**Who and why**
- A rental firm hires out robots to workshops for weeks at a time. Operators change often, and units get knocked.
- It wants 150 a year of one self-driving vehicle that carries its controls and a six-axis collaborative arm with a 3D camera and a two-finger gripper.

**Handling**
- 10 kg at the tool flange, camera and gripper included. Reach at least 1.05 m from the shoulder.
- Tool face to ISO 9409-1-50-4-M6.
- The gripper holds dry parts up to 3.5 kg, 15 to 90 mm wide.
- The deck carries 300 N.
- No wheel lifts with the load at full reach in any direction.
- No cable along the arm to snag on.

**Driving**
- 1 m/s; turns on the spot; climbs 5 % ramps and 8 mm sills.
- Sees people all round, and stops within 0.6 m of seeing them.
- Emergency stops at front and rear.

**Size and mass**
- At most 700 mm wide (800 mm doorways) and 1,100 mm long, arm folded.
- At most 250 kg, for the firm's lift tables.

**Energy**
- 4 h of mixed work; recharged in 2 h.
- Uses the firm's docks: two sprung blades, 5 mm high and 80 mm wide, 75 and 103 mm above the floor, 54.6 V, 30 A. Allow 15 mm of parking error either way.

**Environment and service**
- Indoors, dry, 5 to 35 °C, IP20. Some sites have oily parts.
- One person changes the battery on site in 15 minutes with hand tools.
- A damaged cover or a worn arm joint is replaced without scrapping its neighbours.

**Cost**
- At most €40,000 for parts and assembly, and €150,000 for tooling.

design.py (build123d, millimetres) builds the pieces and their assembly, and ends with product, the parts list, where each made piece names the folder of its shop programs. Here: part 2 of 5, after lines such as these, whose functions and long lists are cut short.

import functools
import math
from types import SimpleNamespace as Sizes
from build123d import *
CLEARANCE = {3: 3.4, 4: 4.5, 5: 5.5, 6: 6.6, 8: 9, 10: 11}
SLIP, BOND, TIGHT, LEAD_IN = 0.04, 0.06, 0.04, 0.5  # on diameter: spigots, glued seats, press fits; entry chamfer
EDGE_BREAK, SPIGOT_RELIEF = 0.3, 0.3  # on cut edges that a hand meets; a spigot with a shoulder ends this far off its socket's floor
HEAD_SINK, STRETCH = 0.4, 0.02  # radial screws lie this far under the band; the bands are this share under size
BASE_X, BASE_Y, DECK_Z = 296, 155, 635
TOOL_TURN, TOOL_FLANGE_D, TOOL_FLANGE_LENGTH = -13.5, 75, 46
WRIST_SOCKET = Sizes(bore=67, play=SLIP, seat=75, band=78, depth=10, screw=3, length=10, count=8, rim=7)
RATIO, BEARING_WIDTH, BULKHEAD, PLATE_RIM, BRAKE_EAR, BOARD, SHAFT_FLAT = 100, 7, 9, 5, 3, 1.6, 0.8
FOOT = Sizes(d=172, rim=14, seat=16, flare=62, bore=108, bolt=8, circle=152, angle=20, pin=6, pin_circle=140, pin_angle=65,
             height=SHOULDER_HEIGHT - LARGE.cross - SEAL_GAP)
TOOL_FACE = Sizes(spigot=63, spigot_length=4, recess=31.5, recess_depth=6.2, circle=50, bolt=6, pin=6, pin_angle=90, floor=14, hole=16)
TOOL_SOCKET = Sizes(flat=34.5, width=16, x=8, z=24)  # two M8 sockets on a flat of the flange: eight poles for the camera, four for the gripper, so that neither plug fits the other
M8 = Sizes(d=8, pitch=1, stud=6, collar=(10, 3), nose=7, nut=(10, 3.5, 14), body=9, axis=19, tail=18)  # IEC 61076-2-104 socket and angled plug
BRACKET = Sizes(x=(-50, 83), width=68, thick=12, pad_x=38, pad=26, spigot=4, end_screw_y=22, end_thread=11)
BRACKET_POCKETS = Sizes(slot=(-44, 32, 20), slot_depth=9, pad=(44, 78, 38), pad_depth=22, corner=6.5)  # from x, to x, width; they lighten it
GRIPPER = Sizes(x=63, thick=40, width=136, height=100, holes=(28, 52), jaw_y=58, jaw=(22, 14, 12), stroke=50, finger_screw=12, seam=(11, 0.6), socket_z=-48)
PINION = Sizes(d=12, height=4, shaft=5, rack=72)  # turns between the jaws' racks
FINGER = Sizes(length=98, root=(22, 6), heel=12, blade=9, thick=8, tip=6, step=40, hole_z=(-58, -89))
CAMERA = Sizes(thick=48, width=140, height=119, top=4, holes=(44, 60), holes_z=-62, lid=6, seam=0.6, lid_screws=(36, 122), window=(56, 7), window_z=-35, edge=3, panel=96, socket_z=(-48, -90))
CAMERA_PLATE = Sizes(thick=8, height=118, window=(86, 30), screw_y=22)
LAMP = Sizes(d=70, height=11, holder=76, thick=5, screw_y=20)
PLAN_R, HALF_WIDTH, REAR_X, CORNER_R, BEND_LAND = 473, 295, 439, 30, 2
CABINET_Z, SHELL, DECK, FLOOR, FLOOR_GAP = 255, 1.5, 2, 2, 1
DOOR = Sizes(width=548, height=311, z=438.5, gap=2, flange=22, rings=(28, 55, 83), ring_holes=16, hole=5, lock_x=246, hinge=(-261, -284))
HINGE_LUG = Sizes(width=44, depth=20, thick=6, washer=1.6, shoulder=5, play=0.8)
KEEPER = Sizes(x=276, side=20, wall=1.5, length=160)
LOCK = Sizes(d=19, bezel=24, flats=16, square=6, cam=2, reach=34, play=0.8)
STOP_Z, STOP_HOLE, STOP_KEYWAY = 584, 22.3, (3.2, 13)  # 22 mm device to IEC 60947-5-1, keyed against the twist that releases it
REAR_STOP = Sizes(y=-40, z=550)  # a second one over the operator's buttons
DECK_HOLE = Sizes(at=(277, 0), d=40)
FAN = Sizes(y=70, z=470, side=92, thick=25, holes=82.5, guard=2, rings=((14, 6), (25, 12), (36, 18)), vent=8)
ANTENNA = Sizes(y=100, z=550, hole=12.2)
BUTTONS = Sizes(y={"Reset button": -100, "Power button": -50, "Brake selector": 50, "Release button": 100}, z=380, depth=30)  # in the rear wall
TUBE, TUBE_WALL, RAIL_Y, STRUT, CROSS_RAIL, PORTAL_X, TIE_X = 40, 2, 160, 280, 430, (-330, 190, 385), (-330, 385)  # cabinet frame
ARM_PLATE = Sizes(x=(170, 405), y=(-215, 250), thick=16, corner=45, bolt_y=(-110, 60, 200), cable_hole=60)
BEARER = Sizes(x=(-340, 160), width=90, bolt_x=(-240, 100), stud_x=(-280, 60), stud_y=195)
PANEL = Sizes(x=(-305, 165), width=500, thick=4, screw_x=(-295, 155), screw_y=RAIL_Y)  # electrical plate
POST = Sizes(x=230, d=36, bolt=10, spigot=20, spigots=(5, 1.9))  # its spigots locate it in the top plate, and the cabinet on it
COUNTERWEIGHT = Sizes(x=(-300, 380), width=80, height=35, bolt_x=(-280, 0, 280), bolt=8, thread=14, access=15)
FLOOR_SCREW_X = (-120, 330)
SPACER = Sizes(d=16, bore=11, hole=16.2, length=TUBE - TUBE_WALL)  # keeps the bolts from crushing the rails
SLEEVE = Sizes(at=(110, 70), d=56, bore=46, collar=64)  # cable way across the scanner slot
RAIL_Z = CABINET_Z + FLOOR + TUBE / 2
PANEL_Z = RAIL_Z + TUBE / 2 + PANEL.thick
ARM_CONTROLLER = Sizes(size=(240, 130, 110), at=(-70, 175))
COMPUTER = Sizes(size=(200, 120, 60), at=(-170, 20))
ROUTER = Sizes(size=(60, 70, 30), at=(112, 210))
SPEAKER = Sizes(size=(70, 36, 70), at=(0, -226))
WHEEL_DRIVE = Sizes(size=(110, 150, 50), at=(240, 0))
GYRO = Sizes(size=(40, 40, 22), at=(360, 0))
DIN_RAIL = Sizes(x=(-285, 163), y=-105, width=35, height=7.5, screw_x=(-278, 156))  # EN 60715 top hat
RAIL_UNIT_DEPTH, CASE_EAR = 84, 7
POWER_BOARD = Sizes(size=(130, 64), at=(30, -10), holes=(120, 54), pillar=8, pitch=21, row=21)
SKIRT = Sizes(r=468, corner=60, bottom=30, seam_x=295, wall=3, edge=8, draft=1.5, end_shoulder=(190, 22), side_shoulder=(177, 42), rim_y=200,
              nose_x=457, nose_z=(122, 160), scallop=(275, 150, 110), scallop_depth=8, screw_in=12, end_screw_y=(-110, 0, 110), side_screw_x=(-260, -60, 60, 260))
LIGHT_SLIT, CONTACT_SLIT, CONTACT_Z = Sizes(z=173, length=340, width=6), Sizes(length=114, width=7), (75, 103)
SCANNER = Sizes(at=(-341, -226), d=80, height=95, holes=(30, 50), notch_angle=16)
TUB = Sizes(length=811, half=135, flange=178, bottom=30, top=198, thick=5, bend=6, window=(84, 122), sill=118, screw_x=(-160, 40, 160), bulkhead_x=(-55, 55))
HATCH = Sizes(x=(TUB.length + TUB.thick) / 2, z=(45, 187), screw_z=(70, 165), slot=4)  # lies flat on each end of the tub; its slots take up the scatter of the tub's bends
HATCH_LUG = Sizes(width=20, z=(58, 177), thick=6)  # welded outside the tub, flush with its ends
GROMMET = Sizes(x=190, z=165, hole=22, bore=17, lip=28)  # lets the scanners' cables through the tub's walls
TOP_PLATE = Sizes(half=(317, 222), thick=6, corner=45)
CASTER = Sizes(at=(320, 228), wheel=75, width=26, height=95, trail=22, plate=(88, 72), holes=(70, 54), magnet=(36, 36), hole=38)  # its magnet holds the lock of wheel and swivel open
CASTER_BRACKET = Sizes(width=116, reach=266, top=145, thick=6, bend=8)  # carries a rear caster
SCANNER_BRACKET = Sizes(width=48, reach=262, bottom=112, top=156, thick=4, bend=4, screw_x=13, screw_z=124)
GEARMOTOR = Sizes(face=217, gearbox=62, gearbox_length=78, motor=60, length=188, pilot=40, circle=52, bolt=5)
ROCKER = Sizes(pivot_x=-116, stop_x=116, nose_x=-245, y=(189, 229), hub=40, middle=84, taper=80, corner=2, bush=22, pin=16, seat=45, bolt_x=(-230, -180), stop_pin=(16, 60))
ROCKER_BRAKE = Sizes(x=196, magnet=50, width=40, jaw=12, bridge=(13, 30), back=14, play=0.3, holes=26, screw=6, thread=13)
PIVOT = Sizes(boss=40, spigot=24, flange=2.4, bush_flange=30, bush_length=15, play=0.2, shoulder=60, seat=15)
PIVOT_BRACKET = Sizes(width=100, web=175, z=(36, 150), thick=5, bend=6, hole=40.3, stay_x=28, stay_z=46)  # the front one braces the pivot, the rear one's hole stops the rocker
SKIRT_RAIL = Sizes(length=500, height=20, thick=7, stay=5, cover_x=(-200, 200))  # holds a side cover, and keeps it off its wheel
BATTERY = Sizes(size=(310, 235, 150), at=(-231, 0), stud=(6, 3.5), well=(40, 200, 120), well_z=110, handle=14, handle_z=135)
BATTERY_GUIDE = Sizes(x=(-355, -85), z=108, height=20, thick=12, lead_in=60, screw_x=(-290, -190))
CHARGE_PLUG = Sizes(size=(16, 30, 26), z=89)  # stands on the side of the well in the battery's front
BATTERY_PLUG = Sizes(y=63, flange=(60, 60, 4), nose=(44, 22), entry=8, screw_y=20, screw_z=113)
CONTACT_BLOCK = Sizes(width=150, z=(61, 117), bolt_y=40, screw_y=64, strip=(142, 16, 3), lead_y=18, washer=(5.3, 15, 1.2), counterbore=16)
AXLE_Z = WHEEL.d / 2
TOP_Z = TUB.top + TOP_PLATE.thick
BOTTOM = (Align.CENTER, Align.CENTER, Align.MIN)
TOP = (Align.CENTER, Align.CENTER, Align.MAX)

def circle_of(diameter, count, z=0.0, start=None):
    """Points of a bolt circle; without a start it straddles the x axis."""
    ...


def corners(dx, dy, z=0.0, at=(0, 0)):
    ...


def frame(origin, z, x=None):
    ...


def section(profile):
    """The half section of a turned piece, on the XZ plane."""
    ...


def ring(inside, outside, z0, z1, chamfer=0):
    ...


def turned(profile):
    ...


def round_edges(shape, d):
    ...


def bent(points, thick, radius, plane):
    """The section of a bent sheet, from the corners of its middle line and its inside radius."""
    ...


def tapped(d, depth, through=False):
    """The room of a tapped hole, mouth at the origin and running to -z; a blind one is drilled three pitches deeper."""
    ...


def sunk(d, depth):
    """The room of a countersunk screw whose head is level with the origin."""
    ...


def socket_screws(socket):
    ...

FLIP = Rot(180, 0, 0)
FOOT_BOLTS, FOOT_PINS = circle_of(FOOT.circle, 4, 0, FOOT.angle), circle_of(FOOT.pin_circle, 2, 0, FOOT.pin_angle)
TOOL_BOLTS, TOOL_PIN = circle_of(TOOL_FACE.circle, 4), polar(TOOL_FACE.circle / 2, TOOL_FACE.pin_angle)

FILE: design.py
def tool_flange_profile():
    f, s, z = TOOL_FACE, WRIST_SOCKET, TOOL_FLANGE_LENGTH
    return [(f.hole, f.recess_depth, 1), (f.recess, f.recess_depth), (f.recess, 0, LEAD_IN), (f.spigot - 0.02, 0, LEAD_IN), (f.spigot - 0.02, f.spigot_length), (TOOL_FLANGE_D, f.spigot_length, 1),
            (TOOL_FLANGE_D, z, 0.3), (s.bore, z, LEAD_IN), (s.bore, z - s.depth), (s.bore - 4, z - s.depth), (s.bore - 4, f.floor), (f.hole, f.floor, 1)]


# Each M8 socket's seat, with x the way that its plug's cable leaves
FLANGE_SOCKETS = [frame((side * TOOL_SOCKET.x, TOOL_SOCKET.flat, TOOL_SOCKET.z), (0, 1, 0), (0, 0, -1)) for side in (-1, 1)]
CAMERA_SOCKETS = [frame((BRACKET.x[0] - CAMERA_PLATE.thick, TOOL_SOCKET.flat + M8.axis, z), (1, 0, 0), (0, 0, side)) for z, side in zip(CAMERA.socket_z, (1, -1))]  # network, lamp
GRIPPER_PANEL = 0.6
GRIPPER_SOCKET = frame((GRIPPER.x, GRIPPER.width / 2 - GRIPPER_PANEL, GRIPPER.socket_z), (0, 1, 0), (0, 0, 1))


def make_socket_nose():
    with BuildPart() as nose:
        with BuildSketch():
            RegularPolygon(M8.collar[0] / 2, 6, major_radius=False)
        extrude(amount=M8.collar[1])
        revolve(section(ring(0, M8.d, M8.collar[1], M8.collar[1] + M8.nose)), Axis.Z)
    return nose.part


def make_tool_socket():
    with BuildPart() as socket:
        add(make_socket_nose())
        Cylinder(M8.d / 2, M8.stud, align=TOP)
    return socket.part


def make_tool_plug():
    """Origin on its socket's seat."""
    (nut, low, high), mouth = M8.nut, M8.collar[1] + M8.nose
    with BuildPart() as plug:
        revolve(section([(M8.d, low), (nut, low, 0.3), (nut, high, 0.3), (M8.body, high), (M8.body, M8.axis + M8.body / 2, 1), (0, M8.axis + M8.body / 2), (0, mouth), (M8.d, mouth)]), Axis.Z)
        with Locations(frame((0, 0, M8.axis), (1, 0, 0))):
            Cylinder(M8.body / 2 - 1, M8.tail, align=BOTTOM)
    return plug.part


def make_tool_flange():
    with BuildPart() as flange:
        revolve(section(tool_flange_profile()), Axis.Z)
        with Locations(*TOOL_BOLTS):
            Cylinder(TOOL_FACE.bolt / 2, TOOL_FACE.floor, align=BOTTOM, mode=Mode.SUBTRACT)
        with Locations(TOOL_PIN):
            Cylinder(TOOL_FACE.pin / 2, TOOL_FACE.recess_depth, align=BOTTOM, mode=Mode.SUBTRACT)
        with Locations((0, 0, TOOL_FLANGE_LENGTH)):
            with Locations(*socket_screws(WRIST_SOCKET)):
                add(sunk(WRIST_SOCKET.screw, 5), mode=Mode.SUBTRACT)
        with Locations((0, TOOL_SOCKET.flat, TOOL_SOCKET.z)):
            Box(TOOL_FLANGE_D, TOOL_SOCKET.width, TOOL_SOCKET.width, align=(Align.CENTER, Align.MIN, Align.CENTER), mode=Mode.SUBTRACT)
        with Locations(*FLANGE_SOCKETS):
            Hole(M8.d / 2, M8.stud + 2)
    return flange.part


GRIPPER_BOLTS = corners(*GRIPPER.holes, 0, (GRIPPER.x, 0))
BRACKET_END_SCREWS = [(BRACKET.x[0], side * BRACKET.end_screw_y, -BRACKET.thick / 2) for side in (-1, 1)]
TOOL_BOLT_SINK, GRIPPER_BOLT_SINK = 6.5, 5


def make_tool_bracket():
    b, p = BRACKET, BRACKET_POCKETS
    with BuildPart() as bracket:
        with BuildSketch(Plane.XZ):
            Polygon((b.x[0], 0), (b.x[0], -b.thick), (b.pad_x, -b.thick), (b.pad_x, -b.pad), (b.x[1], -b.pad), (b.x[1], 0), align=None)
        extrude(amount=b.width / 2, both=True)
        Cylinder((TOOL_FACE.recess - SLIP) / 2, b.spigot, align=BOTTOM)
        chamfer(bracket.edges().group_by(Axis.Z)[-1], LEAD_IN)
        with BuildSketch(Plane.XY.offset(-b.thick)):
            with Locations((sum(p.slot[:2]) / 2, 0)):
                SlotOverall(p.slot[1] - p.slot[0], p.slot[2])
        extrude(amount=p.slot_depth, mode=Mode.SUBTRACT)
        with BuildSketch(Plane.XY.offset(-b.pad)):
            with Locations((sum(p.pad[:2]) / 2, 0)):
                RectangleRounded(p.pad[1] - p.pad[0], p.pad[2], p.corner)
        extrude(amount=p.pad_depth, mode=Mode.SUBTRACT)
        with Locations(*[Pos(x, y, -b.thick) * FLIP for x, y, _ in TOOL_BOLTS]):
            CounterBoreHole(CLEARANCE[6] / 2, 5.5, TOOL_BOLT_SINK)
        with Locations(TOOL_PIN):
            Hole(TOOL_FACE.pin / 2)
        with Locations(*GRIPPER_BOLTS):
            CounterBoreHole(CLEARANCE[4] / 2, 4, GRIPPER_BOLT_SINK)
        with Locations(*[frame(p, (-1, 0, 0)) for p in BRACKET_END_SCREWS]):
            add(tapped(5, b.end_thread), mode=Mode.SUBTRACT)
    return bracket.part


CAMERA_X = BRACKET.x[0] - CAMERA_PLATE.thick
CAMERA_SCREWS = [(BRACKET.x[0], y, z) for y, z, _ in corners(*CAMERA.holes, 0, (0, CAMERA.holes_z))]
HOLDER_SCREWS = [(CAMERA_X + CAMERA_PLATE.thick / 2, side * CAMERA_PLATE.screw_y, -CAMERA_PLATE.height) for side in (-1, 1)]
LAMP_Z = -CAMERA_PLATE.height - LAMP.thick
LAMP_SCREWS = [(0, side * LAMP.screw_y, LAMP_Z) for side in (-1, 1)]


def make_camera_plate():
    with BuildPart() as plate:
        with Locations((CAMERA_X, 0, 0)):
            Box(CAMERA_PLATE.thick, BRACKET.width, CAMERA_PLATE.height, align=(Align.MIN, Align.CENTER, Align.MAX))
        with Locations(*[frame((CAMERA_X, y, z), (-1, 0, 0)) for _, y, z in BRACKET_END_SCREWS]):
            CounterBoreHole(CLEARANCE[5] / 2, 5, 5.2)
        with Locations(*[frame(p, (1, 0, 0)) for p in CAMERA_SCREWS]):
            CounterBoreHole(CLEARANCE[4] / 2, 4, 4.2)
        with BuildSketch(Plane.YZ.offset(CAMERA_X)):  # lightens it
            with Locations((0, CAMERA.holes_z)):
                SlotOverall(*CAMERA_PLATE.window, rotation=90)
        extrude(amount=CAMERA_PLATE.thick, mode=Mode.SUBTRACT)
        with Locations(*[Pos(p) * FLIP for p in HOLDER_SCREWS]):
            add(tapped(4, 8), mode=Mode.SUBTRACT)
    return plate.part


def make_lamp_holder():
    with BuildPart() as holder:
        with BuildSketch(Plane.XY.offset(LAMP_Z)):
            Circle(LAMP.holder / 2)
            Rectangle(-CAMERA_X, BRACKET.width, align=(Align.MAX, Align.CENTER))
            with Locations(*[p[:2] for p in HOLDER_SCREWS]):
                Circle(CLEARANCE[4] / 2, mode=Mode.SUBTRACT)
            with Locations(*[p[:2] for p in LAMP_SCREWS]):
                Circle(2, mode=Mode.SUBTRACT)
        extrude(amount=LAMP.thick)
    return holder.part


def make_lamp():
    with BuildPart() as lamp:
        revolve(section([(0, 0), (0, 2 - LAMP.height), (LAMP.d - 12, 2 - LAMP.height), (LAMP.d - 8, -LAMP.height), (LAMP.d, -LAMP.height, 1), (LAMP.d, 0)]), Axis.Z)
        with Locations(*[Pos(x, y, 2 - LAMP.height) * FLIP for x, y, _ in LAMP_SCREWS]):
            CounterBoreHole(CLEARANCE[4] / 2, 4, 2)
    return lamp.part


def make_camera():
    c = CAMERA
    with BuildPart() as camera:
        with Locations((CAMERA_X, 0, c.top)):
            Box(c.thick, c.width, c.height, align=(Align.MAX, Align.CENTER, Align.MAX))
        chamfer(camera.edges().filter_by(Axis.X), c.edge)
        chamfer(camera.faces().sort_by(Axis.X)[0].edges(), c.edge - 1)
        with Locations(*[(CAMERA_X - c.thick, side * c.panel / 2, c.top - c.lid) for side in (-1, 1)]):  # the front panel's seams
            Box(2 * c.seam, c.seam, c.height, align=TOP, mode=Mode.SUBTRACT)
        with Locations(*[(CAMERA_X - c.thick / 2, y, c.top) for y in (-14, 14)]):  # sockets in the top
            Hole(6, 5)
        with Locations(*[(CAMERA_X - c.thick / 2, y, c.top - c.height) for y in (-48, 0, 48)]):  # two lenses and the projector
            Hole(13, 2)
        with Locations(*[frame((CAMERA_X, y, z), (1, 0, 0)) for _, y, z in CAMERA_SCREWS]):
            Hole(2, 8)
        with Locations(*CAMERA_SOCKETS):  # on its back, beside the plate
            add(make_socket_nose())
        with BuildSketch(Plane.XY.offset(c.top - c.lid)):  # the lid's seam and screws
            with Locations((CAMERA_X - c.thick / 2, 0)):
                Rectangle(c.thick + 2, c.width + 2)
                Rectangle(c.thick - 2 * c.seam, c.width - 2 * c.seam, mode=Mode.SUBTRACT)
        extrude(amount=c.seam, mode=Mode.SUBTRACT)
        with Locations(*corners(*c.lid_screws, c.top, (CAMERA_X - c.thick / 2, 0))):
            CounterBoreHole(1.2, 3, 1, 2.5)
        add(make_camera_window(), mode=Mode.SUBTRACT)
    return camera.part


def make_camera_window():
    """The status light in the camera's outer face."""
    with BuildPart() as window:
        with BuildSketch(Plane.YZ.offset(CAMERA_X - CAMERA.thick)):
            with Locations((0, CAMERA.window_z)):
                SlotOverall(*CAMERA.window)
        extrude(amount=2)
    return window.part


JAW_Z = -BRACKET.pad - GRIPPER.height
JAW_GUIDE = 8


def pinion_profile(play=0.0):
    d, shaft, z = PINION.d + play, PINION.shaft + play, JAW_GUIDE + 0.1 + PINION.height
    return [(0, JAW_GUIDE + 0.1), (d, JAW_GUIDE + 0.1), (d, z), (shaft, z), (shaft, z + 6), (d, z + 6), (d, z + 8 + play), (0, z + 8 + play)]


def make_gripper_pinion():
    with BuildPart() as pinion:
        revolve(section(pinion_profile()), Axis.Z)
    return pinion.part


def make_gripper():
    g = GRIPPER
    with BuildPart() as body:
        with BuildSketch(Plane.YZ.offset(g.x)):
            Polygon(*[(side * y, z) for side in (1, -1) for y, z in [(g.width / 2, JAW_Z), (g.width / 2, -BRACKET.pad - 6), (BRACKET.width / 2 + 6, -BRACKET.pad)][::side]], align=None)
        extrude(amount=g.thick / 2, both=True)
        chamfer(body.edges().filter_by(Axis.Z), 2)
        with Locations(*[frame((g.x, side * g.width / 2, JAW_Z + g.height / 2 + 2), (0, side, 0), (1, 0, 0)) for side in (-1, 1)]):  # side panels
            Box(g.thick - 10, g.height - 22, 2 * GRIPPER_PANEL, mode=Mode.SUBTRACT)
        with Locations(*[(g.x + side * g.thick / 2, 0, JAW_Z + g.seam[0]) for side in (-1, 1)]):  # the seam of the guide's housing
            Box(2 * g.seam[1], g.width, g.seam[1], mode=Mode.SUBTRACT)
        with Locations(GRIPPER_SOCKET):
            add(make_socket_nose())
        with Locations((g.x, 0, JAW_Z)):  # the jaws' guide
            with Locations(*[(0, side * (g.jaw_y - g.stroke / 2), 0) for side in (-1, 1)]):
                Box(g.jaw[0] - 8 + 0.1, g.stroke + g.jaw[1], JAW_GUIDE, align=BOTTOM, mode=Mode.SUBTRACT)
                with Locations((0, 0, JAW_GUIDE / 2)):
                    Box(g.jaw[0] - 2 + 0.1, g.stroke + g.jaw[1], JAW_GUIDE / 2 + 0.05, align=BOTTOM, mode=Mode.SUBTRACT)
            with Locations((0, 0, JAW_GUIDE)):
                Box(g.jaw[0] - 2 + 0.1, 2 * g.jaw_y + g.jaw[1], PINION.height + 0.2, align=BOTTOM, mode=Mode.SUBTRACT)
            add(turned(pinion_profile(0.05)), mode=Mode.SUBTRACT)
        with Locations(*[(x, y, -BRACKET.pad) for x, y, _ in GRIPPER_BOLTS]):
            Hole(2, 11)
    return body.part


FINGER_SCREWS = [(side * (GRIPPER.finger_screw / 2 + 1.75), 0, 0) for side in (-1, 1)]


def make_jaw():
    length, width, height = GRIPPER.jaw
    with BuildPart() as jaw:
        with Locations((0, 0, -0.1)):
            Box(length, width, height / 2 - 0.1, align=TOP)
            Box(length - 8, width, JAW_GUIDE, align=BOTTOM)
        with Locations((0, 0, JAW_GUIDE / 2 + 0.05)):
            Box(length - 2, width, JAW_GUIDE / 2 - 0.1, align=BOTTOM)
        with Locations((length / 2 - 1, width / 2, JAW_GUIDE + 0.1)):  # its rack
            rack = (length - PINION.d) / 2 - 1.1
            Box(rack, PINION.rack, PINION.height, align=(Align.MAX, Align.MAX, Align.MIN))
            Box(rack, width, 1, align=(Align.MAX, Align.MAX, Align.MAX))
        with Locations(*[(x, y, -height / 2) for x, y, _ in FINGER_SCREWS]):
            Cylinder(1.5, 5.5, align=BOTTOM, mode=Mode.SUBTRACT)
    return jaw.part


def make_finger():
    f = FINGER
    with BuildPart() as finger:
        with BuildSketch(Plane.XZ.offset(f.thick / 2)) as side:
            Rectangle(*f.root, align=(Align.CENTER, Align.MAX))
            Rectangle(f.blade, f.length, align=(Align.CENTER, Align.MAX))
            chamfer(side.vertices().group_by(Axis.Y)[0], 1.5)
        extrude(amount=-f.heel)
        with Locations((0, f.thick / 2, -f.root[1])):  # leaves a heel that takes the grip's moment to the jaw
            Box(f.root[0], f.heel, f.length, align=(Align.CENTER, Align.MIN, Align.MAX), mode=Mode.SUBTRACT)
        with Locations((0, f.thick / 2, -f.length)):  # the tip steps back on the outer side
            Box(f.blade + 2, f.thick - f.tip, f.step + 10, align=(Align.CENTER, Align.MAX, Align.MIN), mode=Mode.SUBTRACT)
        with Locations(*FINGER_SCREWS):
            Hole(CLEARANCE[3] / 2, f.root[1])
        with Locations(*[frame((0, 0, z), (0, 1, 0)) for z in f.hole_z]):  # for exchangeable tips
            Hole(2, f.thick)
    return finger.part


# ================================================================ cabinet
def plan_angles():
    """Where the bow leaves for the side's corner, and for the rear flat's, in degrees from the x axis."""
    reach, lean = math.hypot(PLAN_R - CORNER_R, BEND_LAND), math.atan2(BEND_LAND, PLAN_R - CORNER_R)
    return math.degrees(math.asin((HALF_WIDTH - CORNER_R) / reach) - lean), math.degrees(math.acos((REAR_X - CORNER_R) / reach) + lean)


def plan(inset, z):
    """The cabinet's outline: a circle cut to the width and flat at the rear, with rounded corners."""
    side, rear = plan_angles()
    bow, corner = PLAN_R - inset, CORNER_R - inset
    with BuildSketch(Plane.XY.offset(z)) as face:
        with BuildLine():
            edge = JernArc((-bow, 0), (0, 1), bow, -side)
            edge = PolarLine(edge @ 1, BEND_LAND, direction=edge % 1)
            edge = JernArc(edge @ 1, edge % 1, corner, side - 90)
            edge = Line(edge @ 1, (-(edge @ 1).X, (edge @ 1).Y))
            edge = JernArc(edge @ 1, edge % 1, corner, side - 90)
            edge = PolarLine(edge @ 1, BEND_LAND, direction=edge % 1)
            edge = JernArc(edge @ 1, edge % 1, bow, rear - side)
            edge = PolarLine(edge @ 1, BEND_LAND, direction=edge % 1)
            edge = JernArc(edge @ 1, edge % 1, corner, -rear)
            Line(edge @ 1, ((edge @ 1).X, 0))
            mirror(about=Plane.XZ)
        make_face()
    return face.sketch


def rear_holes():
    """(y, z, diameter) in the rear wall: fan grilles and screws, antennas, buttons"""
    holes = [(REAR_STOP.y, REAR_STOP.z, STOP_HOLE), *((y, BUTTONS.z, STOP_HOLE) for y in BUTTONS.y.values())]
    for side in (-1, 1):
        holes += [(side * ANTENNA.y, ANTENNA.z, ANTENNA.hole), (side * FAN.y, FAN.z, FAN.vent)]
        holes += [(y, z, CLEARANCE[4]) for y, z, _ in corners(FAN.holes, FAN.holes, 0, (side * FAN.y, FAN.z))]
        holes += [(side * FAN.y + y, FAN.z + z, FAN.vent) for radius, count in FAN.rings for y, z, _ in circle_of(2 * radius, count)]
    return holes


def make_shell():
    """Butt welded in the middle of the rear wall, and dressed flush"""
    with BuildPart() as shell:
        extrude(plan(0, CABINET_Z) - plan(SHELL, CABINET_Z), DECK_Z - DECK - CABINET_Z, dir=(0, 0, 1))
        chamfer(shell.faces().sort_by(Axis.Z)[0].outer_wire().edges(), EDGE_BREAK)
        with BuildSketch(Plane.XZ):
            with Locations((0, DOOR.z)):
                Rectangle(DOOR.width, DOOR.height)
        extrude(amount=HALF_WIDTH + 1, mode=Mode.SUBTRACT)
        chamfer(shell.faces().sort_by(Axis.Y)[0].inner_wires()[0].edges(), EDGE_BREAK)
        with Locations(frame((-PLAN_R, 0, STOP_Z), (-1, 0, 0))):
            Hole(STOP_HOLE / 2, 5)
        with Locations((-PLAN_R, 0, STOP_Z), (REAR_X, REAR_STOP.y, REAR_STOP.z)):
            Box(10, *STOP_KEYWAY, align=BOTTOM, mode=Mode.SUBTRACT)
        with BuildSketch(Plane.YZ.offset(REAR_X)):
            for y, z, d in rear_holes():
                with Locations((y, z)):
                    Circle(d / 2)
        extrude(amount=-5, mode=Mode.SUBTRACT)
        chamfer(round_edges(shell.faces().sort_by(Axis.X)[-1], FAN.vent), EDGE_BREAK)
    return shell.part


def at_base(points):
    return [(BASE_X + x, BASE_Y + y) for x, y, _ in points]


DECK_STUDS = [(x, side * BEARER.stud_y) for side in (-1, 1) for x in BEARER.stud_x]
POSTS = corners(2 * POST.x, 2 * RAIL_Y)
FLOOR_SCREWS = [(x, side * RAIL_Y) for x in FLOOR_SCREW_X for side in (-1, 1)]


def make_deck():
    with BuildPart() as deck:
        extrude(plan(0, DECK_Z - DECK), DECK, dir=(0, 0, 1))
        chamfer(deck.edges().group_by(Axis.Z)[-1], EDGE_BREAK)
        for points, d in ((at_base(FOOT_BOLTS), CLEARANCE[8]), (at_base(FOOT_PINS), CLEARANCE[6]), ([(BASE_X, BASE_Y)], ARM_PLATE.cable_hole), ([DECK_HOLE.at], DECK_HOLE.d), (DECK_STUDS, 5)):
            with Locations(*[(x, y, DECK_Z) for x, y in points]):
                Hole(d / 2, DECK)
    return deck.part


def make_floor(edge=EDGE_BREAK):
    with BuildPart() as floor:
        extrude(plan(SHELL + FLOOR_GAP, CABINET_Z), FLOOR, dir=(0, 0, 1))
        if edge:
            chamfer(floor.edges().group_by(Axis.Z)[0], edge)
        with Locations(*[(x, y, CABINET_Z + FLOOR) for x, y, _ in POSTS]):
            Hole(POST.spigot / 2 + 0.25, FLOOR)
        with Locations(*[(x, y, CABINET_Z + FLOOR) for x, y in FLOOR_SCREWS]):
            Hole(CLEARANCE[5] / 2, FLOOR)
        with Locations((*SLEEVE.at, CABINET_Z + FLOOR)):
            Hole(SLEEVE.d / 2 + 0.25, FLOOR)
    return floor.part


DOOR_HALF = DOOR.height / 2 - DOOR.gap
DOOR_SECTION = [(-HALF_WIDTH + y, DOOR.z + side * (DOOR_HALF - SHELL / 2)) for side, y in ((-1, DOOR.flange), (-1, SHELL / 2), (1, SHELL / 2), (1, DOOR.flange))]


DOOR_VENTS = [(x, DOOR.z + z) for x, z, _ in [(0, 0, 0), *(p for radius in DOOR.rings for p in circle_of(2 * radius, DOOR.ring_holes, start=0))]]


def make_door(edge=EDGE_BREAK):
    with BuildPart() as door:
        extrude(bent(DOOR_SECTION, SHELL, SHELL, Plane.YZ), DOOR.width / 2 - DOOR.gap, both=True)
        with BuildSketch(Plane.XZ.offset(HALF_WIDTH)):
            with Locations(*DOOR_VENTS):
                Circle(DOOR.hole / 2)
            with Locations((DOOR.lock_x, DOOR.z)):  # the lock's double-D hole
                Circle(LOCK.d / 2 + 0.15)
                with GridLocations(0, LOCK.flats + 4.3, 1, 2):
                    Rectangle(LOCK.d, 4, mode=Mode.SUBTRACT)
        extrude(amount=-SHELL, mode=Mode.SUBTRACT)
        with Locations((*DOOR.hinge, DOOR.z)):
            Hole(3.1, DOOR.height)
        if edge:
            ends = door.faces().filter_by(Plane.YZ).sort_by(Axis.X)
            chamfer([*ends[0].edges(), *ends[-1].edges(), *round_edges(door.faces().sort_by(Axis.Y)[0], DOOR.hole)], edge)
    return door.part


def make_hinge_lug():
    """Origin on the hinge's axis, on the face that looks at the door."""
    with BuildPart() as lug:
        with Locations((0, SHELL - HALF_WIDTH - DOOR.hinge[1], 0)):
            Box(HINGE_LUG.width, HINGE_LUG.depth, HINGE_LUG.thick, align=(Align.CENTER, Align.MIN, Align.MAX))
        Hole(2.5, HINGE_LUG.thick)
    return lug.part


CAM_Z = -SHELL - KEEPER.side - LOCK.play  # the lock's z points out of the door


def make_lock_cam():
    with BuildPart() as cam:
        with BuildSketch(Plane.XY.offset(CAM_Z)):
            SlotCenterPoint(((LOCK.reach - 8) / 2, 0), (0, 0), 16)
            Rectangle(LOCK.square + 0.1, LOCK.square + 0.1, mode=Mode.SUBTRACT)
        extrude(amount=-LOCK.cam)
    return cam.part


def make_square_tube(length, holes=(), pilots=(), spacers=False, side=TUBE, wall=TUBE_WALL, wall_holes=()):
    """Along x from 0. holes: (x, diameter) through both walls, opened in the top wall for spacers; pilots: x of screw holes in the top wall;
    wall_holes: (x, diameter, the way that their one wall faces)."""
    with BuildPart() as tube:
        with BuildSketch(Plane.YZ):
            RectangleRounded(side, side, 2 * wall)
            RectangleRounded(side - 2 * wall, side - 2 * wall, wall, mode=Mode.SUBTRACT)
        extrude(amount=length)
        for x, d in holes:
            with Locations((x, 0, 0)):
                Hole(d / 2, side)
        for x, d in [(x, PILOT) for x in pilots] + [(x, SPACER.hole) for x, _ in holes if spacers]:
            with Locations((x, 0, side / 2)):
                Hole(d / 2, wall + 1)
        for x, d, out in wall_holes:
            with Locations(frame(Vector(x, 0, 0) + Vector(out) * side / 2, out)):
                Hole(d / 2, wall + 1)
    return tube.part


def make_rail_spacer():
    with BuildPart() as spacer:
        revolve(section(ring(SPACER.bore, SPACER.d, -SPACER.length, 0)), Axis.Z)
    return spacer.part


PILOT, VENT = 3.8, 4  # for 4.8 tapping screws; lets the air out while welding
FRAME_X = PORTAL_X[0] - TUBE / 2
BASE_RAIL = dict(length=PORTAL_X[-1] + TUBE / 2 - FRAME_X, holes=[(side * POST.x - FRAME_X, CLEARANCE[POST.bolt]) for side in (-1, 1)], pilots=[x - FRAME_X for x in PANEL.screw_x], spacers=True,
                 wall_holes=[(x - FRAME_X, PILOT, (0, 0, -1)) for x in FLOOR_SCREW_X]
                 + [(x - FRAME_X, d, (0, side, 0)) for x in COUNTERWEIGHT.bolt_x for d, side in ((CLEARANCE[COUNTERWEIGHT.bolt], -1), (COUNTERWEIGHT.access, 1))])
TOP_RAIL = dict(length=PORTAL_X[1] - PORTAL_X[0] - TUBE, holes=[(x - FRAME_X - TUBE, CLEARANCE[8]) for x in BEARER.bolt_x], spacers=True)
PORTAL_RAIL = dict(length=CROSS_RAIL, holes=[(y + CROSS_RAIL / 2, CLEARANCE[8]) for y in ARM_PLATE.bolt_y], spacers=True)
FRAME_STRUT = dict(length=STRUT, holes=[(STRUT / 2, VENT)])
DOOR_KEEPER = dict(length=KEEPER.length, side=KEEPER.side, wall=KEEPER.wall)
PLATE_Z, PLATE_SINK = DECK_Z - DECK, 9
PLATE_BOLTS = [(x, y) for x in PORTAL_X[1:] for y in ARM_PLATE.bolt_y]


WEIGHT_FACE = -RAIL_Y - TUBE / 2
WEIGHT_BOLTS = [(x, WEIGHT_FACE, RAIL_Z) for x in COUNTERWEIGHT.bolt_x]


def make_counterweight():
    w = COUNTERWEIGHT
    with BuildPart() as weight:
        with Locations((w.x[0], WEIGHT_FACE, RAIL_Z)):
            Box(w.x[1] - w.x[0], w.width, w.height, align=(Align.MIN, Align.MAX, Align.CENTER))
        with Locations(*[frame(p, (0, 1, 0)) for p in WEIGHT_BOLTS]):
            add(tapped(w.bolt, w.thread + 2), mode=Mode.SUBTRACT)
    return weight.part


def make_arm_plate():
    p = ARM_PLATE
    with BuildPart() as plate:
        with BuildSketch(Plane.XY.offset(PLATE_Z)):
            Polygon((p.x[0], p.y[0]), (p.x[1], p.y[0]), (p.x[1], p.y[1] - p.corner), (p.x[1] - p.corner, p.y[1]), (p.x[0], p.y[1]), align=None)
        extrude(amount=-p.thick)
        for points, d in ((at_base(FOOT_BOLTS), FOOT.bolt), (at_base(FOOT_PINS), FOOT.pin), ([(BASE_X, BASE_Y)], p.cable_hole), ([DECK_HOLE.at], DECK_HOLE.d)):
            with Locations(*[(x, y, PLATE_Z) for x, y in points]):
                Hole(d / 2, p.thick)
        with Locations(*[(x, y, PLATE_Z) for x, y in PLATE_BOLTS]):
            CounterBoreHole(CLEARANCE[8] / 2, 7, PLATE_SINK, p.thick)
    return plate.part


def make_deck_bearer():
    """Origin over the top rail's middle line; the studs' holes stand on both sides, so that one piece serves left and right."""
    with BuildPart() as bearer:
        with Locations((BEARER.x[0], 0, 0)):
            Box(BEARER.x[1] - BEARER.x[0], BEARER.width, ARM_PLATE.thick, align=(Align.MIN, Align.CENTER, Align.MAX))
        with Locations(*[(x, 0) for x in BEARER.bolt_x]):
            CounterBoreHole(CLEARANCE[8] / 2, 7, PLATE_SINK, ARM_PLATE.thick)
        with Locations(*[(x, side * (BEARER.stud_y - RAIL_Y)) for x in BEARER.stud_x for side in (-1, 1)]):
            Hole(CLEARANCE[6] / 2, ARM_PLATE.thick)
    return bearer.part


def case_holes(unit, z=0.0):
    return corners(unit.size[0] + 2 * CASE_EAR, unit.size[1] - 24, z, unit.at)


PANEL_UNITS = (ARM_CONTROLLER, COMPUTER, ROUTER, SPEAKER)
PANEL_SCREWS = [(x, side * PANEL.screw_y, PANEL_Z) for x in PANEL.screw_x for side in (-1, 1)]
RAIL_SCREWS = [(x, DIN_RAIL.y, PANEL_Z) for x in DIN_RAIL.screw_x]
BOARD_HOLES = corners(*POWER_BOARD.holes, PANEL_Z, POWER_BOARD.at)
PANEL_THREADS = [(p, 4) for unit in PANEL_UNITS for p in case_holes(unit, PANEL_Z)] + [(p, 4) for p in RAIL_SCREWS] + [(p, 3) for p in BOARD_HOLES]


def make_electrical_plate():
    with BuildPart() as plate:
        with BuildSketch(Plane.XY.offset(PANEL_Z)):
            with Locations((sum(PANEL.x) / 2, 0)):
                RectangleRounded(PANEL.x[1] - PANEL.x[0], PANEL.width, 6)
            for points, d in ((PANEL_SCREWS, CLEARANCE[5]), (POSTS[:2], 30), ([SLEEVE.at], SLEEVE.collar), *(([p], d) for p, d in PANEL_THREADS)):
                with Locations(*[p[:2] for p in points]):
                    Circle(d / 2, mode=Mode.SUBTRACT)
        extrude(amount=-PANEL.thick)
    return plate.part


def make_power_board():
    with BuildPart() as board:
        with BuildSketch():
            RectangleRounded(*POWER_BOARD.size, 3)
            with GridLocations(*POWER_BOARD.holes, 2, 2):
                Circle(1.6, mode=Mode.SUBTRACT)
        extrude(amount=BOARD)
    return board.part


def post_profile():
    bore, low, high = CLEARANCE[POST.bolt], TOP_Z - POST.spigots[0], CABINET_Z + POST.spigots[1]
    return [(bore, low, LEAD_IN), (POST.spigot, low, 1), (POST.spigot, TOP_Z), (POST.d, TOP_Z, LEAD_IN), (POST.d, CABINET_Z, LEAD_IN), (POST.spigot, CABINET_Z), (POST.spigot, high, 1), (bore, high, LEAD_IN)]


def make_post():
    with BuildPart() as post:
        revolve(section(post_profile()), Axis.Z)
    return post.part


def sleeve_profile():
    s, low, high = SLEEVE, TUB.top - 2, CABINET_Z + FLOOR + 3
    return [(s.bore, low, 1.5), (s.d, low, LEAD_IN), (s.d, TOP_Z), (s.collar, TOP_Z), (s.collar, CABINET_Z - 0.2), (s.d, CABINET_Z - 0.2), (s.d, high, LEAD_IN), (s.bore, high, 1.5)]


def make_cable_sleeve():
    with BuildPart() as sleeve:
        revolve(section(sleeve_profile()), Axis.Z)
    return sleeve.part


# ---------------------------------------------------------------- bought units of cabinet and vehicle
def make_case(unit, screw=4, fins=0):
    """A unit in a flanged case, standing on z = 0 at its place."""
    length, width, height = unit.size
    with BuildPart() as case:
        with Locations(unit.at):
            Box(length, width, height, align=BOTTOM)
            chamfer(case.edges().filter_by(Axis.X).group_by(Axis.Z)[-1], 3)
            Box(length + 4 * CASE_EAR, width, 3, align=BOTTOM)
        if fins:
            with Locations((*unit.at, height)):
                with GridLocations(0, (width - 16) / fins, 1, fins):
                    Box(length, 5, 8, align=TOP, mode=Mode.SUBTRACT)
        with Locations(*case_holes(unit, 3)):
            Hole(CLEARANCE[screw] / 2, 3)
    return case.part


def make_din_rail():
    r = DIN_RAIL
    with BuildPart() as rail:
        with BuildSketch(Plane.YZ.offset(r.x[0])):
            half = [(13.5, 0), (13.5, r.height - 1), (r.width / 2, r.height - 1), (r.width / 2, r.height), (12.5, r.height), (12.5, 1)]
            Polygon(*half, *[(-y, z) for y, z in half[::-1]], align=None)
        extrude(amount=r.x[1] - r.x[0])
        with Locations(*[(x, 0, 1) for x in r.screw_x]):
            Hole(CLEARANCE[4] / 2, 1)
    return rail.part


RAIL_UNIT_SHOULDER = 0.62  # its terminals stand at this share of its height


def make_rail_unit(width, height):
    """A unit that clips on the top hat rail; z = 0 is the rail's top."""
    half = [(DIN_RAIL.width / 2, 0), (DIN_RAIL.width / 2, -1), (DIN_RAIL.width / 2 - 0.7, -1), (DIN_RAIL.width / 2 + 1, -4), (RAIL_UNIT_DEPTH / 2, -4),
            (RAIL_UNIT_DEPTH / 2, height * RAIL_UNIT_SHOULDER), (22.5, height * RAIL_UNIT_SHOULDER), (22.5, height)]
    with BuildPart() as unit:
        with BuildSketch(Plane.YZ):
            Polygon(*half, *[(-y, z) for y, z in half[::-1]], align=None)
        extrude(amount=width / 2, both=True)
        with Locations((0, 0, height)):
            Box(0.7 * width, 24, 2, align=TOP, mode=Mode.SUBTRACT)
    return unit.part


def make_fan():
    """z = 0 lies against the wall, and z points into the cabinet."""
    with BuildPart() as fan:
        with BuildSketch():
            RectangleRounded(FAN.side, FAN.side, 5)
            Circle(FAN.side / 2 - 2, mode=Mode.SUBTRACT)
            Circle(17)
            with GridLocations(FAN.holes, FAN.holes, 2, 2):
                Circle(2, mode=Mode.SUBTRACT)
        extrude(amount=FAN.thick)
        with Locations((0, 0, FAN.thick)):
            Box(FAN.side - 2, 5, 3, align=TOP)
        with PolarLocations(29, 7):
            with Locations(Location((0, 0, 11), (40, 0, 0))):
                Box(27, 20, 1.2)
    return fan.part


def make_fan_guard():
    with BuildPart() as guard:
        with BuildSketch(Plane.XY.offset(FAN.thick)):
            for radius in range(FAN.side // 2 - 1, 0, -7):
                Circle(radius)
                Circle(radius - FAN.guard, mode=Mode.SUBTRACT)
            for angle in (-45, 45):
                Rectangle(FAN.holes * math.sqrt(2), 3, rotation=angle)
            with GridLocations(FAN.holes, FAN.holes, 2, 2):
                Circle(4.5)
                Circle(CLEARANCE[4] / 2, mode=Mode.SUBTRACT)
        extrude(amount=FAN.guard)
    return guard.part


def make_panel_nut(thread, across, height):
    with BuildPart() as nut:
        with BuildSketch():
            RegularPolygon(across / 2, 6, major_radius=False)
            Circle(thread / 2, mode=Mode.SUBTRACT)
        extrude(amount=height)
    return nut.part


# Turned outlines of bought fittings; z = 0 is the panel's outer face
STOP_TRAVEL, STOP_DEPTH = 4, 46
STOP_BODY = [(0, -STOP_DEPTH), (21, -STOP_DEPTH, 1), (21, -16), (22, -16), (22, 0), (60, 0), (60, 2, 0.6), (40, 2), (36, 6), (12.1, 6), (12.1, 2), (16.2, 2), (16.2, -2 - STOP_TRAVEL), (0, -2 - STOP_TRAVEL)]
STOP_HEAD = [(0, -2), (16, -2), (16, 2), (12, 2), (12, 6 + STOP_TRAVEL), (40, 6 + STOP_TRAVEL), (39, 31, 2), (0, 32)]
PUSH_BUTTON = [(0, -BUTTONS.depth), (21, -BUTTONS.depth, 1), (21, -16), (22, -16), (22, 0), (29, 0), (29, 5, 1), (22, 5), (22, 7, 0.5), (0, 7)]
ANTENNA_BODY = [(0, -14), (12, -14, 0.5), (12, 0), (46, 0), (46, 8), (36, 14), (0, 15)]
LOCK_BODY = [(12.1, CAM_Z + 0.1), (LOCK.d, CAM_Z + 0.1, 0.5), (LOCK.d, 0), (LOCK.bezel, 0), (LOCK.bezel, 2.5, 1), (15.1, 2.5), (15.1, -3), (12.1, -3)]

DECK_BUSH = [(0, -DECK - ARM_PLATE.thick), (DECK_HOLE.d, -DECK - ARM_PLATE.thick, 1), (DECK_HOLE.d, 0), (DECK_HOLE.d - 3, 0), (DECK_HOLE.d - 3, 1 - DECK - ARM_PLATE.thick), (0, 1 - DECK - ARM_PLATE.thick)]
WALL_GROMMET = [(GROMMET.bore, -TUB.thick - 3), (GROMMET.hole - 1, -TUB.thick - 3), (GROMMET.hole + 2, -TUB.thick), (GROMMET.hole, -TUB.thick), (GROMMET.hole, 0), (GROMMET.lip, 0), (GROMMET.lip, 2, 1), (GROMMET.bore, 2)]
WHEEL_WASHER = ring(CLEARANCE[6], 26, 0, 3, 0.3)


def make_stop_body():
    with BuildPart() as body:
        revolve(section(STOP_BODY), Axis.Z)
        with Locations((STOP_KEYWAY[1] - 0.4, 0, 0)):
            Box(2.5, STOP_KEYWAY[0] - 0.4, SHELL - 0.2, align=(Align.MAX, Align.CENTER, Align.MAX))
    return body.part


def make_brake_selector():
    with BuildPart() as selector:
        revolve(section(PUSH_BUTTON), Axis.Z)
        Box(5, 20, 18, align=BOTTOM)  # its grip
    return selector.part


def make_lock_body():
    with BuildPart() as body:
        revolve(section(LOCK_BODY), Axis.Z)
        with GridLocations(0, LOCK.flats + 4, 1, 2):
            Box(LOCK.d, 4, -CAM_Z, align=TOP, mode=Mode.SUBTRACT)
    return body.part


def make_lock_plug():
    with BuildPart() as plug:
        revolve(section([(0, CAM_Z), (12, CAM_Z), (12, -3), (15, -3), (15, 2.5), (0, 2.5)]), Axis.Z)
        with Locations((0, 0, CAM_Z)):
            Box(LOCK.square, LOCK.square, LOCK.cam - 0.1, align=TOP)
        with Locations((0, 0, CAM_Z - LOCK.cam)):
            Cylinder(2, 10, align=BOTTOM, mode=Mode.SUBTRACT)
        with Locations((0, 0, 2.5)):
            Box(2, 9, 8, align=TOP, mode=Mode.SUBTRACT)
    return plug.part


# ================================================================ vehicle
TUB_SECTION = [(side * y, z) for side in (-1, 1) for y, z in [(TUB.flange, TUB.top - TUB.thick / 2), (TUB.half - TUB.thick / 2, TUB.top - TUB.thick / 2),
                                                              (TUB.half - TUB.thick / 2, TUB.bottom + TUB.thick / 2)][::-side]]
TUB_FLOOR, TUB_INSIDE = TUB.bottom + TUB.thick, TUB.half - TUB.thick
TOP_SCREWS = [(x, side * RAIL_Y) for x in TUB.screw_x for side in (-1, 1)]
BATTERY_BOLTS, BATTERY_STUDS = case_holes(BATTERY, TUB_FLOOR)[:2], case_holes(BATTERY, TUB_FLOOR)[2:]
TUB_THREADS = [(p, 5) for p in BATTERY_BOLTS + BATTERY_STUDS] + [(p, 4) for unit in (WHEEL_DRIVE, GYRO) for p in case_holes(unit, TUB_FLOOR)] + [((x, y, TUB.top), 5) for x, y in TOP_SCREWS]

SCANNER_BRACKET_SCREWS = [(-SCANNER.at[0] + side * SCANNER_BRACKET.screw_x, SCANNER_BRACKET.screw_z) for side in (-1, 1)]
WALL_THREADS = [((side * x, side * TUB.half, z), 5) for side in (1, -1) for x, z in SCANNER_BRACKET_SCREWS]
GUIDE_SCREWS = [(x, side * TUB.half, BATTERY_GUIDE.z) for side in (1, -1) for x in BATTERY_GUIDE.screw_x]
BRAKE_HOLES = corners(ROCKER_BRAKE.holes, ROCKER_BRAKE.holes, TUB.half, (ROCKER_BRAKE.x, 0))
WALL_HOLES = [(p, CLEARANCE[4]) for p in GUIDE_SCREWS] + [((x, side * y, AXLE_Z + up), CLEARANCE[ROCKER_BRAKE.screw]) for side in (1, -1) for x, up, y in BRAKE_HOLES]


def make_tub(edge=EDGE_BREAK):
    with BuildPart() as tub:
        extrude(bent(TUB_SECTION, TUB.thick, TUB.bend, Plane.YZ), TUB.length / 2, both=True)
        if edge:
            chamfer(tub.edges().filter_by(Plane.YZ), edge)
        with Locations(*[(0, side * TUB.half, 0) for side in (-1, 1)]):  # windows for the gear motors
            Box(TUB.window[0], 2 * (TUB.half - TUB.sill), TUB.window[1], align=BOTTOM, mode=Mode.SUBTRACT)
        with Locations(frame((ROCKER.pivot_x, 0, AXLE_Z), (0, 1, 0))):
            Hole(PIVOT.spigot / 2 + 0.15, TUB.flange)
        with Locations(frame((GROMMET.x, 0, GROMMET.z), (0, 1, 0))):
            Hole(GROMMET.hole / 2, TUB.flange)
        for point, d in TUB_THREADS + [((x, y, TUB.top), CLEARANCE[POST.bolt]) for x, y, _ in POSTS]:
            with Locations(point):
                Hole(d / 2, TUB.thick)
        for point, d in WALL_THREADS + WALL_HOLES:
            with Locations(frame(point, (0, point[1], 0))):
                Hole(d / 2, TUB.thick)
        if edge:
            underside = tub.faces().sort_by(Axis.Z)[0]
            sills = [sill for sill in underside.edges().filter_by(Axis.X) if abs(sill.center().X) < 1]
            chamfer([*sills, *(mouth for wire in underside.inner_wires() for mouth in wire.edges())], edge)
    return tub.part


BULKHEAD_WINDOW, HATCH_LEAD_HOLE = Sizes(size=(190, 56), z=150), 14
PLUG_X = TUB.bulkhead_x[0] - TUB.thick / 2
PLUG_SCREWS = [(BATTERY_PLUG.y + side * BATTERY_PLUG.screw_y, BATTERY_PLUG.screw_z) for side in (-1, 1)]
BLOCK_Z = sum(CONTACT_Z) / 2
BLOCK_BOLTS = [(side * CONTACT_BLOCK.bolt_y, BLOCK_Z) for side in (-1, 1)]
CONTACT_LEADS = [(side * CONTACT_BLOCK.lead_y, z) for side, z in zip((-1, 1), CONTACT_Z)]


def make_bulkhead():
    with BuildPart() as bulkhead:
        with BuildSketch(Plane.YZ) as face:
            with Locations((0, TUB_FLOOR)):
                Rectangle(2 * TUB_INSIDE, TUB.top - TUB.thick - TUB.bend - TUB_FLOOR, align=(Align.CENTER, Align.MIN))
            chamfer(face.vertices().group_by(Axis.Y)[0], 12)
            with Locations((0, BULKHEAD_WINDOW.z)):
                RectangleRounded(*BULKHEAD_WINDOW.size, 12, mode=Mode.SUBTRACT)
            with Locations(*PLUG_SCREWS):
                Circle(2.5, mode=Mode.SUBTRACT)
        extrude(amount=TUB.thick / 2, both=True)
    return bulkhead.part


LUG_Y = TUB.half + HATCH_LUG.width / 2
HATCH_SCREWS = [(side * LUG_Y, z) for side in (-1, 1) for z in HATCH.screw_z]


def make_hatch(edge=EDGE_BREAK):
    """Origin in the middle of its thickness."""
    with BuildPart() as hatch:
        with BuildSketch(Plane.YZ):
            with Locations((0, sum(HATCH.z) / 2)):
                RectangleRounded(2 * (TUB.half + HATCH_LUG.width), HATCH.z[1] - HATCH.z[0], 5)
            with Locations(*HATCH_SCREWS):
                SlotCenterToCenter(HATCH.slot, CLEARANCE[5], mode=Mode.SUBTRACT)
            for points, d in ((BLOCK_BOLTS, 5), (CONTACT_LEADS, HATCH_LEAD_HOLE)):
                with Locations(*points):
                    Circle(d / 2, mode=Mode.SUBTRACT)
        extrude(amount=TUB.thick / 2, both=True)
        if edge:
            chamfer([rim for face in hatch.faces().filter_by(Plane.YZ) for rim in face.outer_wire().edges()], edge)
    return hatch.part


def make_hatch_lug():
    """The hatch lies on x = 0."""
    with BuildPart() as lug:
        with BuildSketch(Plane.YZ):
            with Locations((0, sum(HATCH_LUG.z) / 2)):
                Rectangle(HATCH_LUG.width, HATCH_LUG.z[1] - HATCH_LUG.z[0])
            with Locations(*[(0, z) for z in HATCH.screw_z]):
                Circle(2.5, mode=Mode.SUBTRACT)
        extrude(amount=HATCH_LUG.thick)
    return lug.part


BATTERY_FRONT, BATTERY_BACK = (BATTERY.at[0] + side * BATTERY.size[0] / 2 for side in (-1, 1))
CHARGE_SOCKET = frame((BATTERY_FRONT + BATTERY.well[0] - 14, -BATTERY.well[1] / 2, CHARGE_PLUG.z), (0, 1, 0), (1, 0, 0))
CHARGE_ENTRY = 10


def make_battery():
    """Its rear flange is forked: it slides under two studs as its socket runs onto the plug. A well in its front holds the handle, the charging socket and the leads' slack."""
    b = BATTERY
    with BuildPart() as battery:
        with Locations((0, 0, TUB_FLOOR)):
            add(make_case(BATTERY, screw=5))
        with BuildSketch(Plane.XY.offset(TUB_FLOOR)):
            with Locations(*[(x + CASE_EAR, y) for x, y, _ in BATTERY_STUDS]):
                SlotCenterToCenter(2 * CASE_EAR, CLEARANCE[6] + 0.4)
        extrude(amount=3, mode=Mode.SUBTRACT)
        with Locations(frame((BATTERY_BACK, BATTERY_PLUG.y, BULKHEAD_WINDOW.z), (1, 0, 0), (0, 1, 0))):
            Box(*(size + 1 for size in BATTERY_PLUG.nose), BATTERY_PLUG.entry, align=TOP, mode=Mode.SUBTRACT)
        with BuildSketch(Plane.YZ.offset(BATTERY_FRONT)):
            with Locations((0, b.well_z)):
                RectangleRounded(*b.well[1:], 8)
        extrude(amount=b.well[0], mode=Mode.SUBTRACT)
        with Locations(frame((BATTERY_FRONT + b.handle / 2 + 0.5, 0, b.handle_z), (0, 1, 0))):
            Cylinder(b.handle / 2, b.well[1])
        with Locations(CHARGE_SOCKET):
            Box(*CHARGE_PLUG.size[::2], CHARGE_ENTRY, align=TOP, mode=Mode.SUBTRACT)
    return battery.part


def make_charge_plug():
    thick, length, height = CHARGE_PLUG.size
    with BuildPart() as plug:
        Box(thick, height, CHARGE_ENTRY, align=TOP)
        chamfer(plug.edges().group_by(Axis.Z)[0], 1)
        Box(thick + 2, height + 2, length - CHARGE_ENTRY, align=BOTTOM)
    return plug.part


def make_battery_guide():
    """Origin in the middle of its section; its back, at +y, lies on the tub's wall, and its front end is cut to a lead-in."""
    g = BATTERY_GUIDE
    run = g.thick / 2 * math.tan(math.radians(g.lead_in))
    with BuildPart() as guide:
        with BuildSketch():
            Polygon((g.x[0] + run, -g.thick / 2), (g.x[1], -g.thick / 2), (g.x[1], g.thick / 2), (g.x[0] - run, g.thick / 2), align=None)
        extrude(amount=g.height / 2, both=True)
        with Locations(*[frame((x, g.thick / 2, 0), (0, 1, 0)) for x in g.screw_x]):
            Hole(2, g.thick)
    return guide.part


def make_battery_plug():
    p = BATTERY_PLUG
    with BuildPart() as plug:
        with Locations(frame((PLUG_X, p.y, BULKHEAD_WINDOW.z), (-1, 0, 0), (0, 1, 0))):
            Box(*p.nose, PLUG_X - BATTERY_BACK + p.entry, align=BOTTOM)
        chamfer(plug.edges().group_by(Axis.X)[0], 2)
        with Locations(frame((PLUG_X, p.y, p.screw_z - 8 + p.flange[1] / 2), (-1, 0, 0), (0, 1, 0))):
            Box(*p.flange, align=BOTTOM)
        with Locations(*[frame((PLUG_X, y, z), (1, 0, 0)) for y, z in PLUG_SCREWS]):
            Hole(CLEARANCE[5] / 2, p.flange[2])
    return plug.part


def channel(width, back, tips, thick):
    """The middle line of a U whose back's outside is at height back."""
    z = back + math.copysign(thick / 2, tips - back)
    return [(-(width - thick) / 2, tips), (-(width - thick) / 2, z), ((width - thick) / 2, z), ((width - thick) / 2, tips)]


CASTER_SECTION = channel(CASTER_BRACKET.width, CASTER.height, CASTER_BRACKET.top, CASTER_BRACKET.thick)
PIVOT_SECTION = channel(PIVOT_BRACKET.width, PIVOT_BRACKET.web, TUB.half, PIVOT_BRACKET.thick)
SCANNER_SECTION = [(y, z) for half in [SCANNER_BRACKET.thick / 2] for y, z in
                   ((TUB.half + half, SCANNER_BRACKET.bottom), (TUB.half + half, SCANNER_BRACKET.top - half), (SCANNER_BRACKET.reach, SCANNER_BRACKET.top - half))]
CASTER_HOLES = corners(*CASTER.holes, CASTER.height, (0, CASTER.at[1]))
SCANNER_AT = (-SCANNER.at[0], -SCANNER.at[1])  # the rear one
SCANNER_HOLES = corners(*SCANNER.holes, SCANNER_BRACKET.top, SCANNER_AT)


def make_caster_bracket():
    b = CASTER_BRACKET
    with BuildPart() as bracket:
        extrude(bent(CASTER_SECTION, b.thick, b.bend, Plane.XZ.offset(-TUB.half)), b.reach - TUB.half, dir=(0, 1, 0))
        with Locations(*CASTER_HOLES):
            Hole(3, b.thick)
        with Locations((0, CASTER.at[1], CASTER.height)):
            Hole(CASTER.hole / 2, b.thick)
    return bracket.part


STAY_HOLES = [(side * PIVOT_BRACKET.stay_x, PIVOT_BRACKET.web, PIVOT_BRACKET.stay_z) for side in (-1, 1)]


def make_pivot_bracket():
    b = PIVOT_BRACKET
    with BuildPart() as bracket:
        extrude(bent(PIVOT_SECTION, b.thick, b.bend, Plane.XY.offset(b.z[0])), b.z[1] - b.z[0], dir=(0, 0, 1))
        for points, d in (([(0, b.web, AXLE_Z)], b.hole), (STAY_HOLES, SKIRT_RAIL.stay)):
            with Locations(*[frame(p, (0, 1, 0)) for p in points]):
                Hole(d / 2, b.thick)
    return bracket.part


STAY_X = ROCKER.stop_x + PIVOT_BRACKET.stay_x
RAIL_FACE = HALF_WIDTH - SKIRT.wall
STAY_LENGTH = RAIL_FACE - SKIRT_RAIL.thick - PIVOT_BRACKET.web
SKIRT_RAIL_SCREWS = [(side * STAY_X, RAIL_FACE - HEAD_SINK, PIVOT_BRACKET.stay_z) for side in (-1, 1)]  # sunk, so that the cover lies flat
RAIL_COVER_SCREWS = [(x, RAIL_FACE, PIVOT_BRACKET.stay_z) for x in SKIRT_RAIL.cover_x]


def make_skirt_rail():
    r = SKIRT_RAIL
    with BuildPart() as rail:
        with Locations((0, RAIL_FACE, PIVOT_BRACKET.stay_z)):
            Box(r.length, r.thick, r.height, align=(Align.CENTER, Align.MAX, Align.CENTER))
        with Locations(*[frame(p, (0, 1, 0)) for p in SKIRT_RAIL_SCREWS]):
            add(sunk(r.stay, r.thick), mode=Mode.SUBTRACT)
        with Locations(*[frame(p, (0, 1, 0)) for p in RAIL_COVER_SCREWS]):
            Hole(2, r.thick)
    return rail.part


def make_scanner_bracket():
    b = SCANNER_BRACKET
    with BuildPart() as bracket:
        extrude(bent(SCANNER_SECTION, b.thick, b.bend, Plane.YZ.offset(SCANNER_AT[0])), b.width / 2, both=True)
        with Locations(*[frame((x, TUB.half + b.thick, z), (0, 1, 0)) for x, z in SCANNER_BRACKET_SCREWS]):
            Hole(CLEARANCE[6] / 2, b.thick)  # oversize, to level the scan plane
        with Locations(*SCANNER_HOLES):
            Hole(CLEARANCE[4] / 2, b.thick)
    return bracket.part


def make_scanner():
    d, h = SCANNER.d, SCANNER.height
    with BuildPart() as scanner:
        revolve(section([(0, 0), (d, 0, 1), (d, h - 38, 1), (d - 8, h - 38), (d, h - 8), (d, h, 2), (0, h)]), Axis.Z)
        with GridLocations(*SCANNER.holes, 2, 2):
            Cylinder(2, 9, align=BOTTOM, mode=Mode.SUBTRACT)
    return scanner.part


END_COVER_SCREWS = [(-SKIRT.seam_x - SKIRT.screw_in, y) for y in SKIRT.end_screw_y]
SIDE_COVER_SCREWS = [(x, -SKIRT.rim_y - SKIRT.screw_in) for x in SKIRT.side_screw_x]
COVER_SCREWS = [(side * x, side * y) for side in (1, -1) for x, y in END_COVER_SCREWS + SIDE_COVER_SCREWS]


def make_top_plate():
    with BuildPart() as plate:
        with BuildSketch(Plane.XY.offset(TOP_Z)) as face:
            Rectangle(2 * TOP_PLATE.half[0], 2 * TOP_PLATE.half[1])
            chamfer(face.vertices(), TOP_PLATE.corner)
            for points, d in ((POSTS, POST.spigot + 0.5), (TOP_SCREWS, CLEARANCE[6]), (COVER_SCREWS, 4), ([SLEEVE.at], SLEEVE.d + 0.5)):
                with Locations(*[p[:2] for p in points]):
                    Circle(d / 2, mode=Mode.SUBTRACT)
        extrude(amount=-TOP_PLATE.thick)
    return plate.part


# ---------------------------------------------------------------- drive units: origin on the axle in the vehicle's middle, z outward
PIVOT_FACE = ROCKER.y[0] - PIVOT.flange - PIVOT.play / 2
PIVOT_THREAD = 12
GEARMOTOR_BOLTS = circle_of(GEARMOTOR.circle, 4, ROCKER.y[1])


def pivot_boss_profile():
    """The screw's shoulder stands in a seat, so that its thread's neck isn't bent. Both bosses' seats and threads are cut in line, after welding."""
    return [(PIVOT_THREAD, TUB_INSIDE, LEAD_IN), (PIVOT.spigot, TUB_INSIDE, LEAD_IN), (PIVOT.spigot, TUB.half), (PIVOT.boss, TUB.half), (PIVOT.boss, PIVOT_FACE, 1),
            (ROCKER.pin, PIVOT_FACE, LEAD_IN), (ROCKER.pin, PIVOT_FACE - PIVOT.seat), (PIVOT_THREAD, PIVOT_FACE - PIVOT.seat)]


def make_pivot_boss():
    with BuildPart() as boss:
        revolve(section(pivot_boss_profile()), Axis.Z)
    return boss.part


def bush_profile():
    return [(ROCKER.pin + 0.05, -PIVOT.bush_length, 0.3), (ROCKER.bush + TIGHT, -PIVOT.bush_length, LEAD_IN), (ROCKER.bush + TIGHT, 0), (PIVOT.bush_flange, 0), (PIVOT.bush_flange, PIVOT.flange, 0.3),
            (ROCKER.pin + 0.05, PIVOT.flange, LEAD_IN)]


def make_bush():
    with BuildPart() as bush:
        revolve(section(bush_profile()), Axis.Z)
    return bush.part


def rocker_outline(z):
    r, waist = ROCKER, ROCKER.middle / 2
    with BuildSketch(Plane.XY.offset(z)) as face:
        half = [(r.nose_x, r.hub / 2), (-r.taper, r.hub / 2), (-waist * 0.6, waist), (waist * 0.6, waist), (r.taper, r.hub / 2), (r.stop_x, r.hub / 2)]
        Polygon(*half[::-1], *[(x, -y) for x, y in half], align=None)
        fillet([v for v in face.vertices() if abs(v.X) < r.taper + 1], 20)
        fillet(face.vertices().group_by(Axis.X)[0], r.corner)
        with Locations((r.stop_x, 0)):
            Circle(r.hub / 2)
    return face.sketch
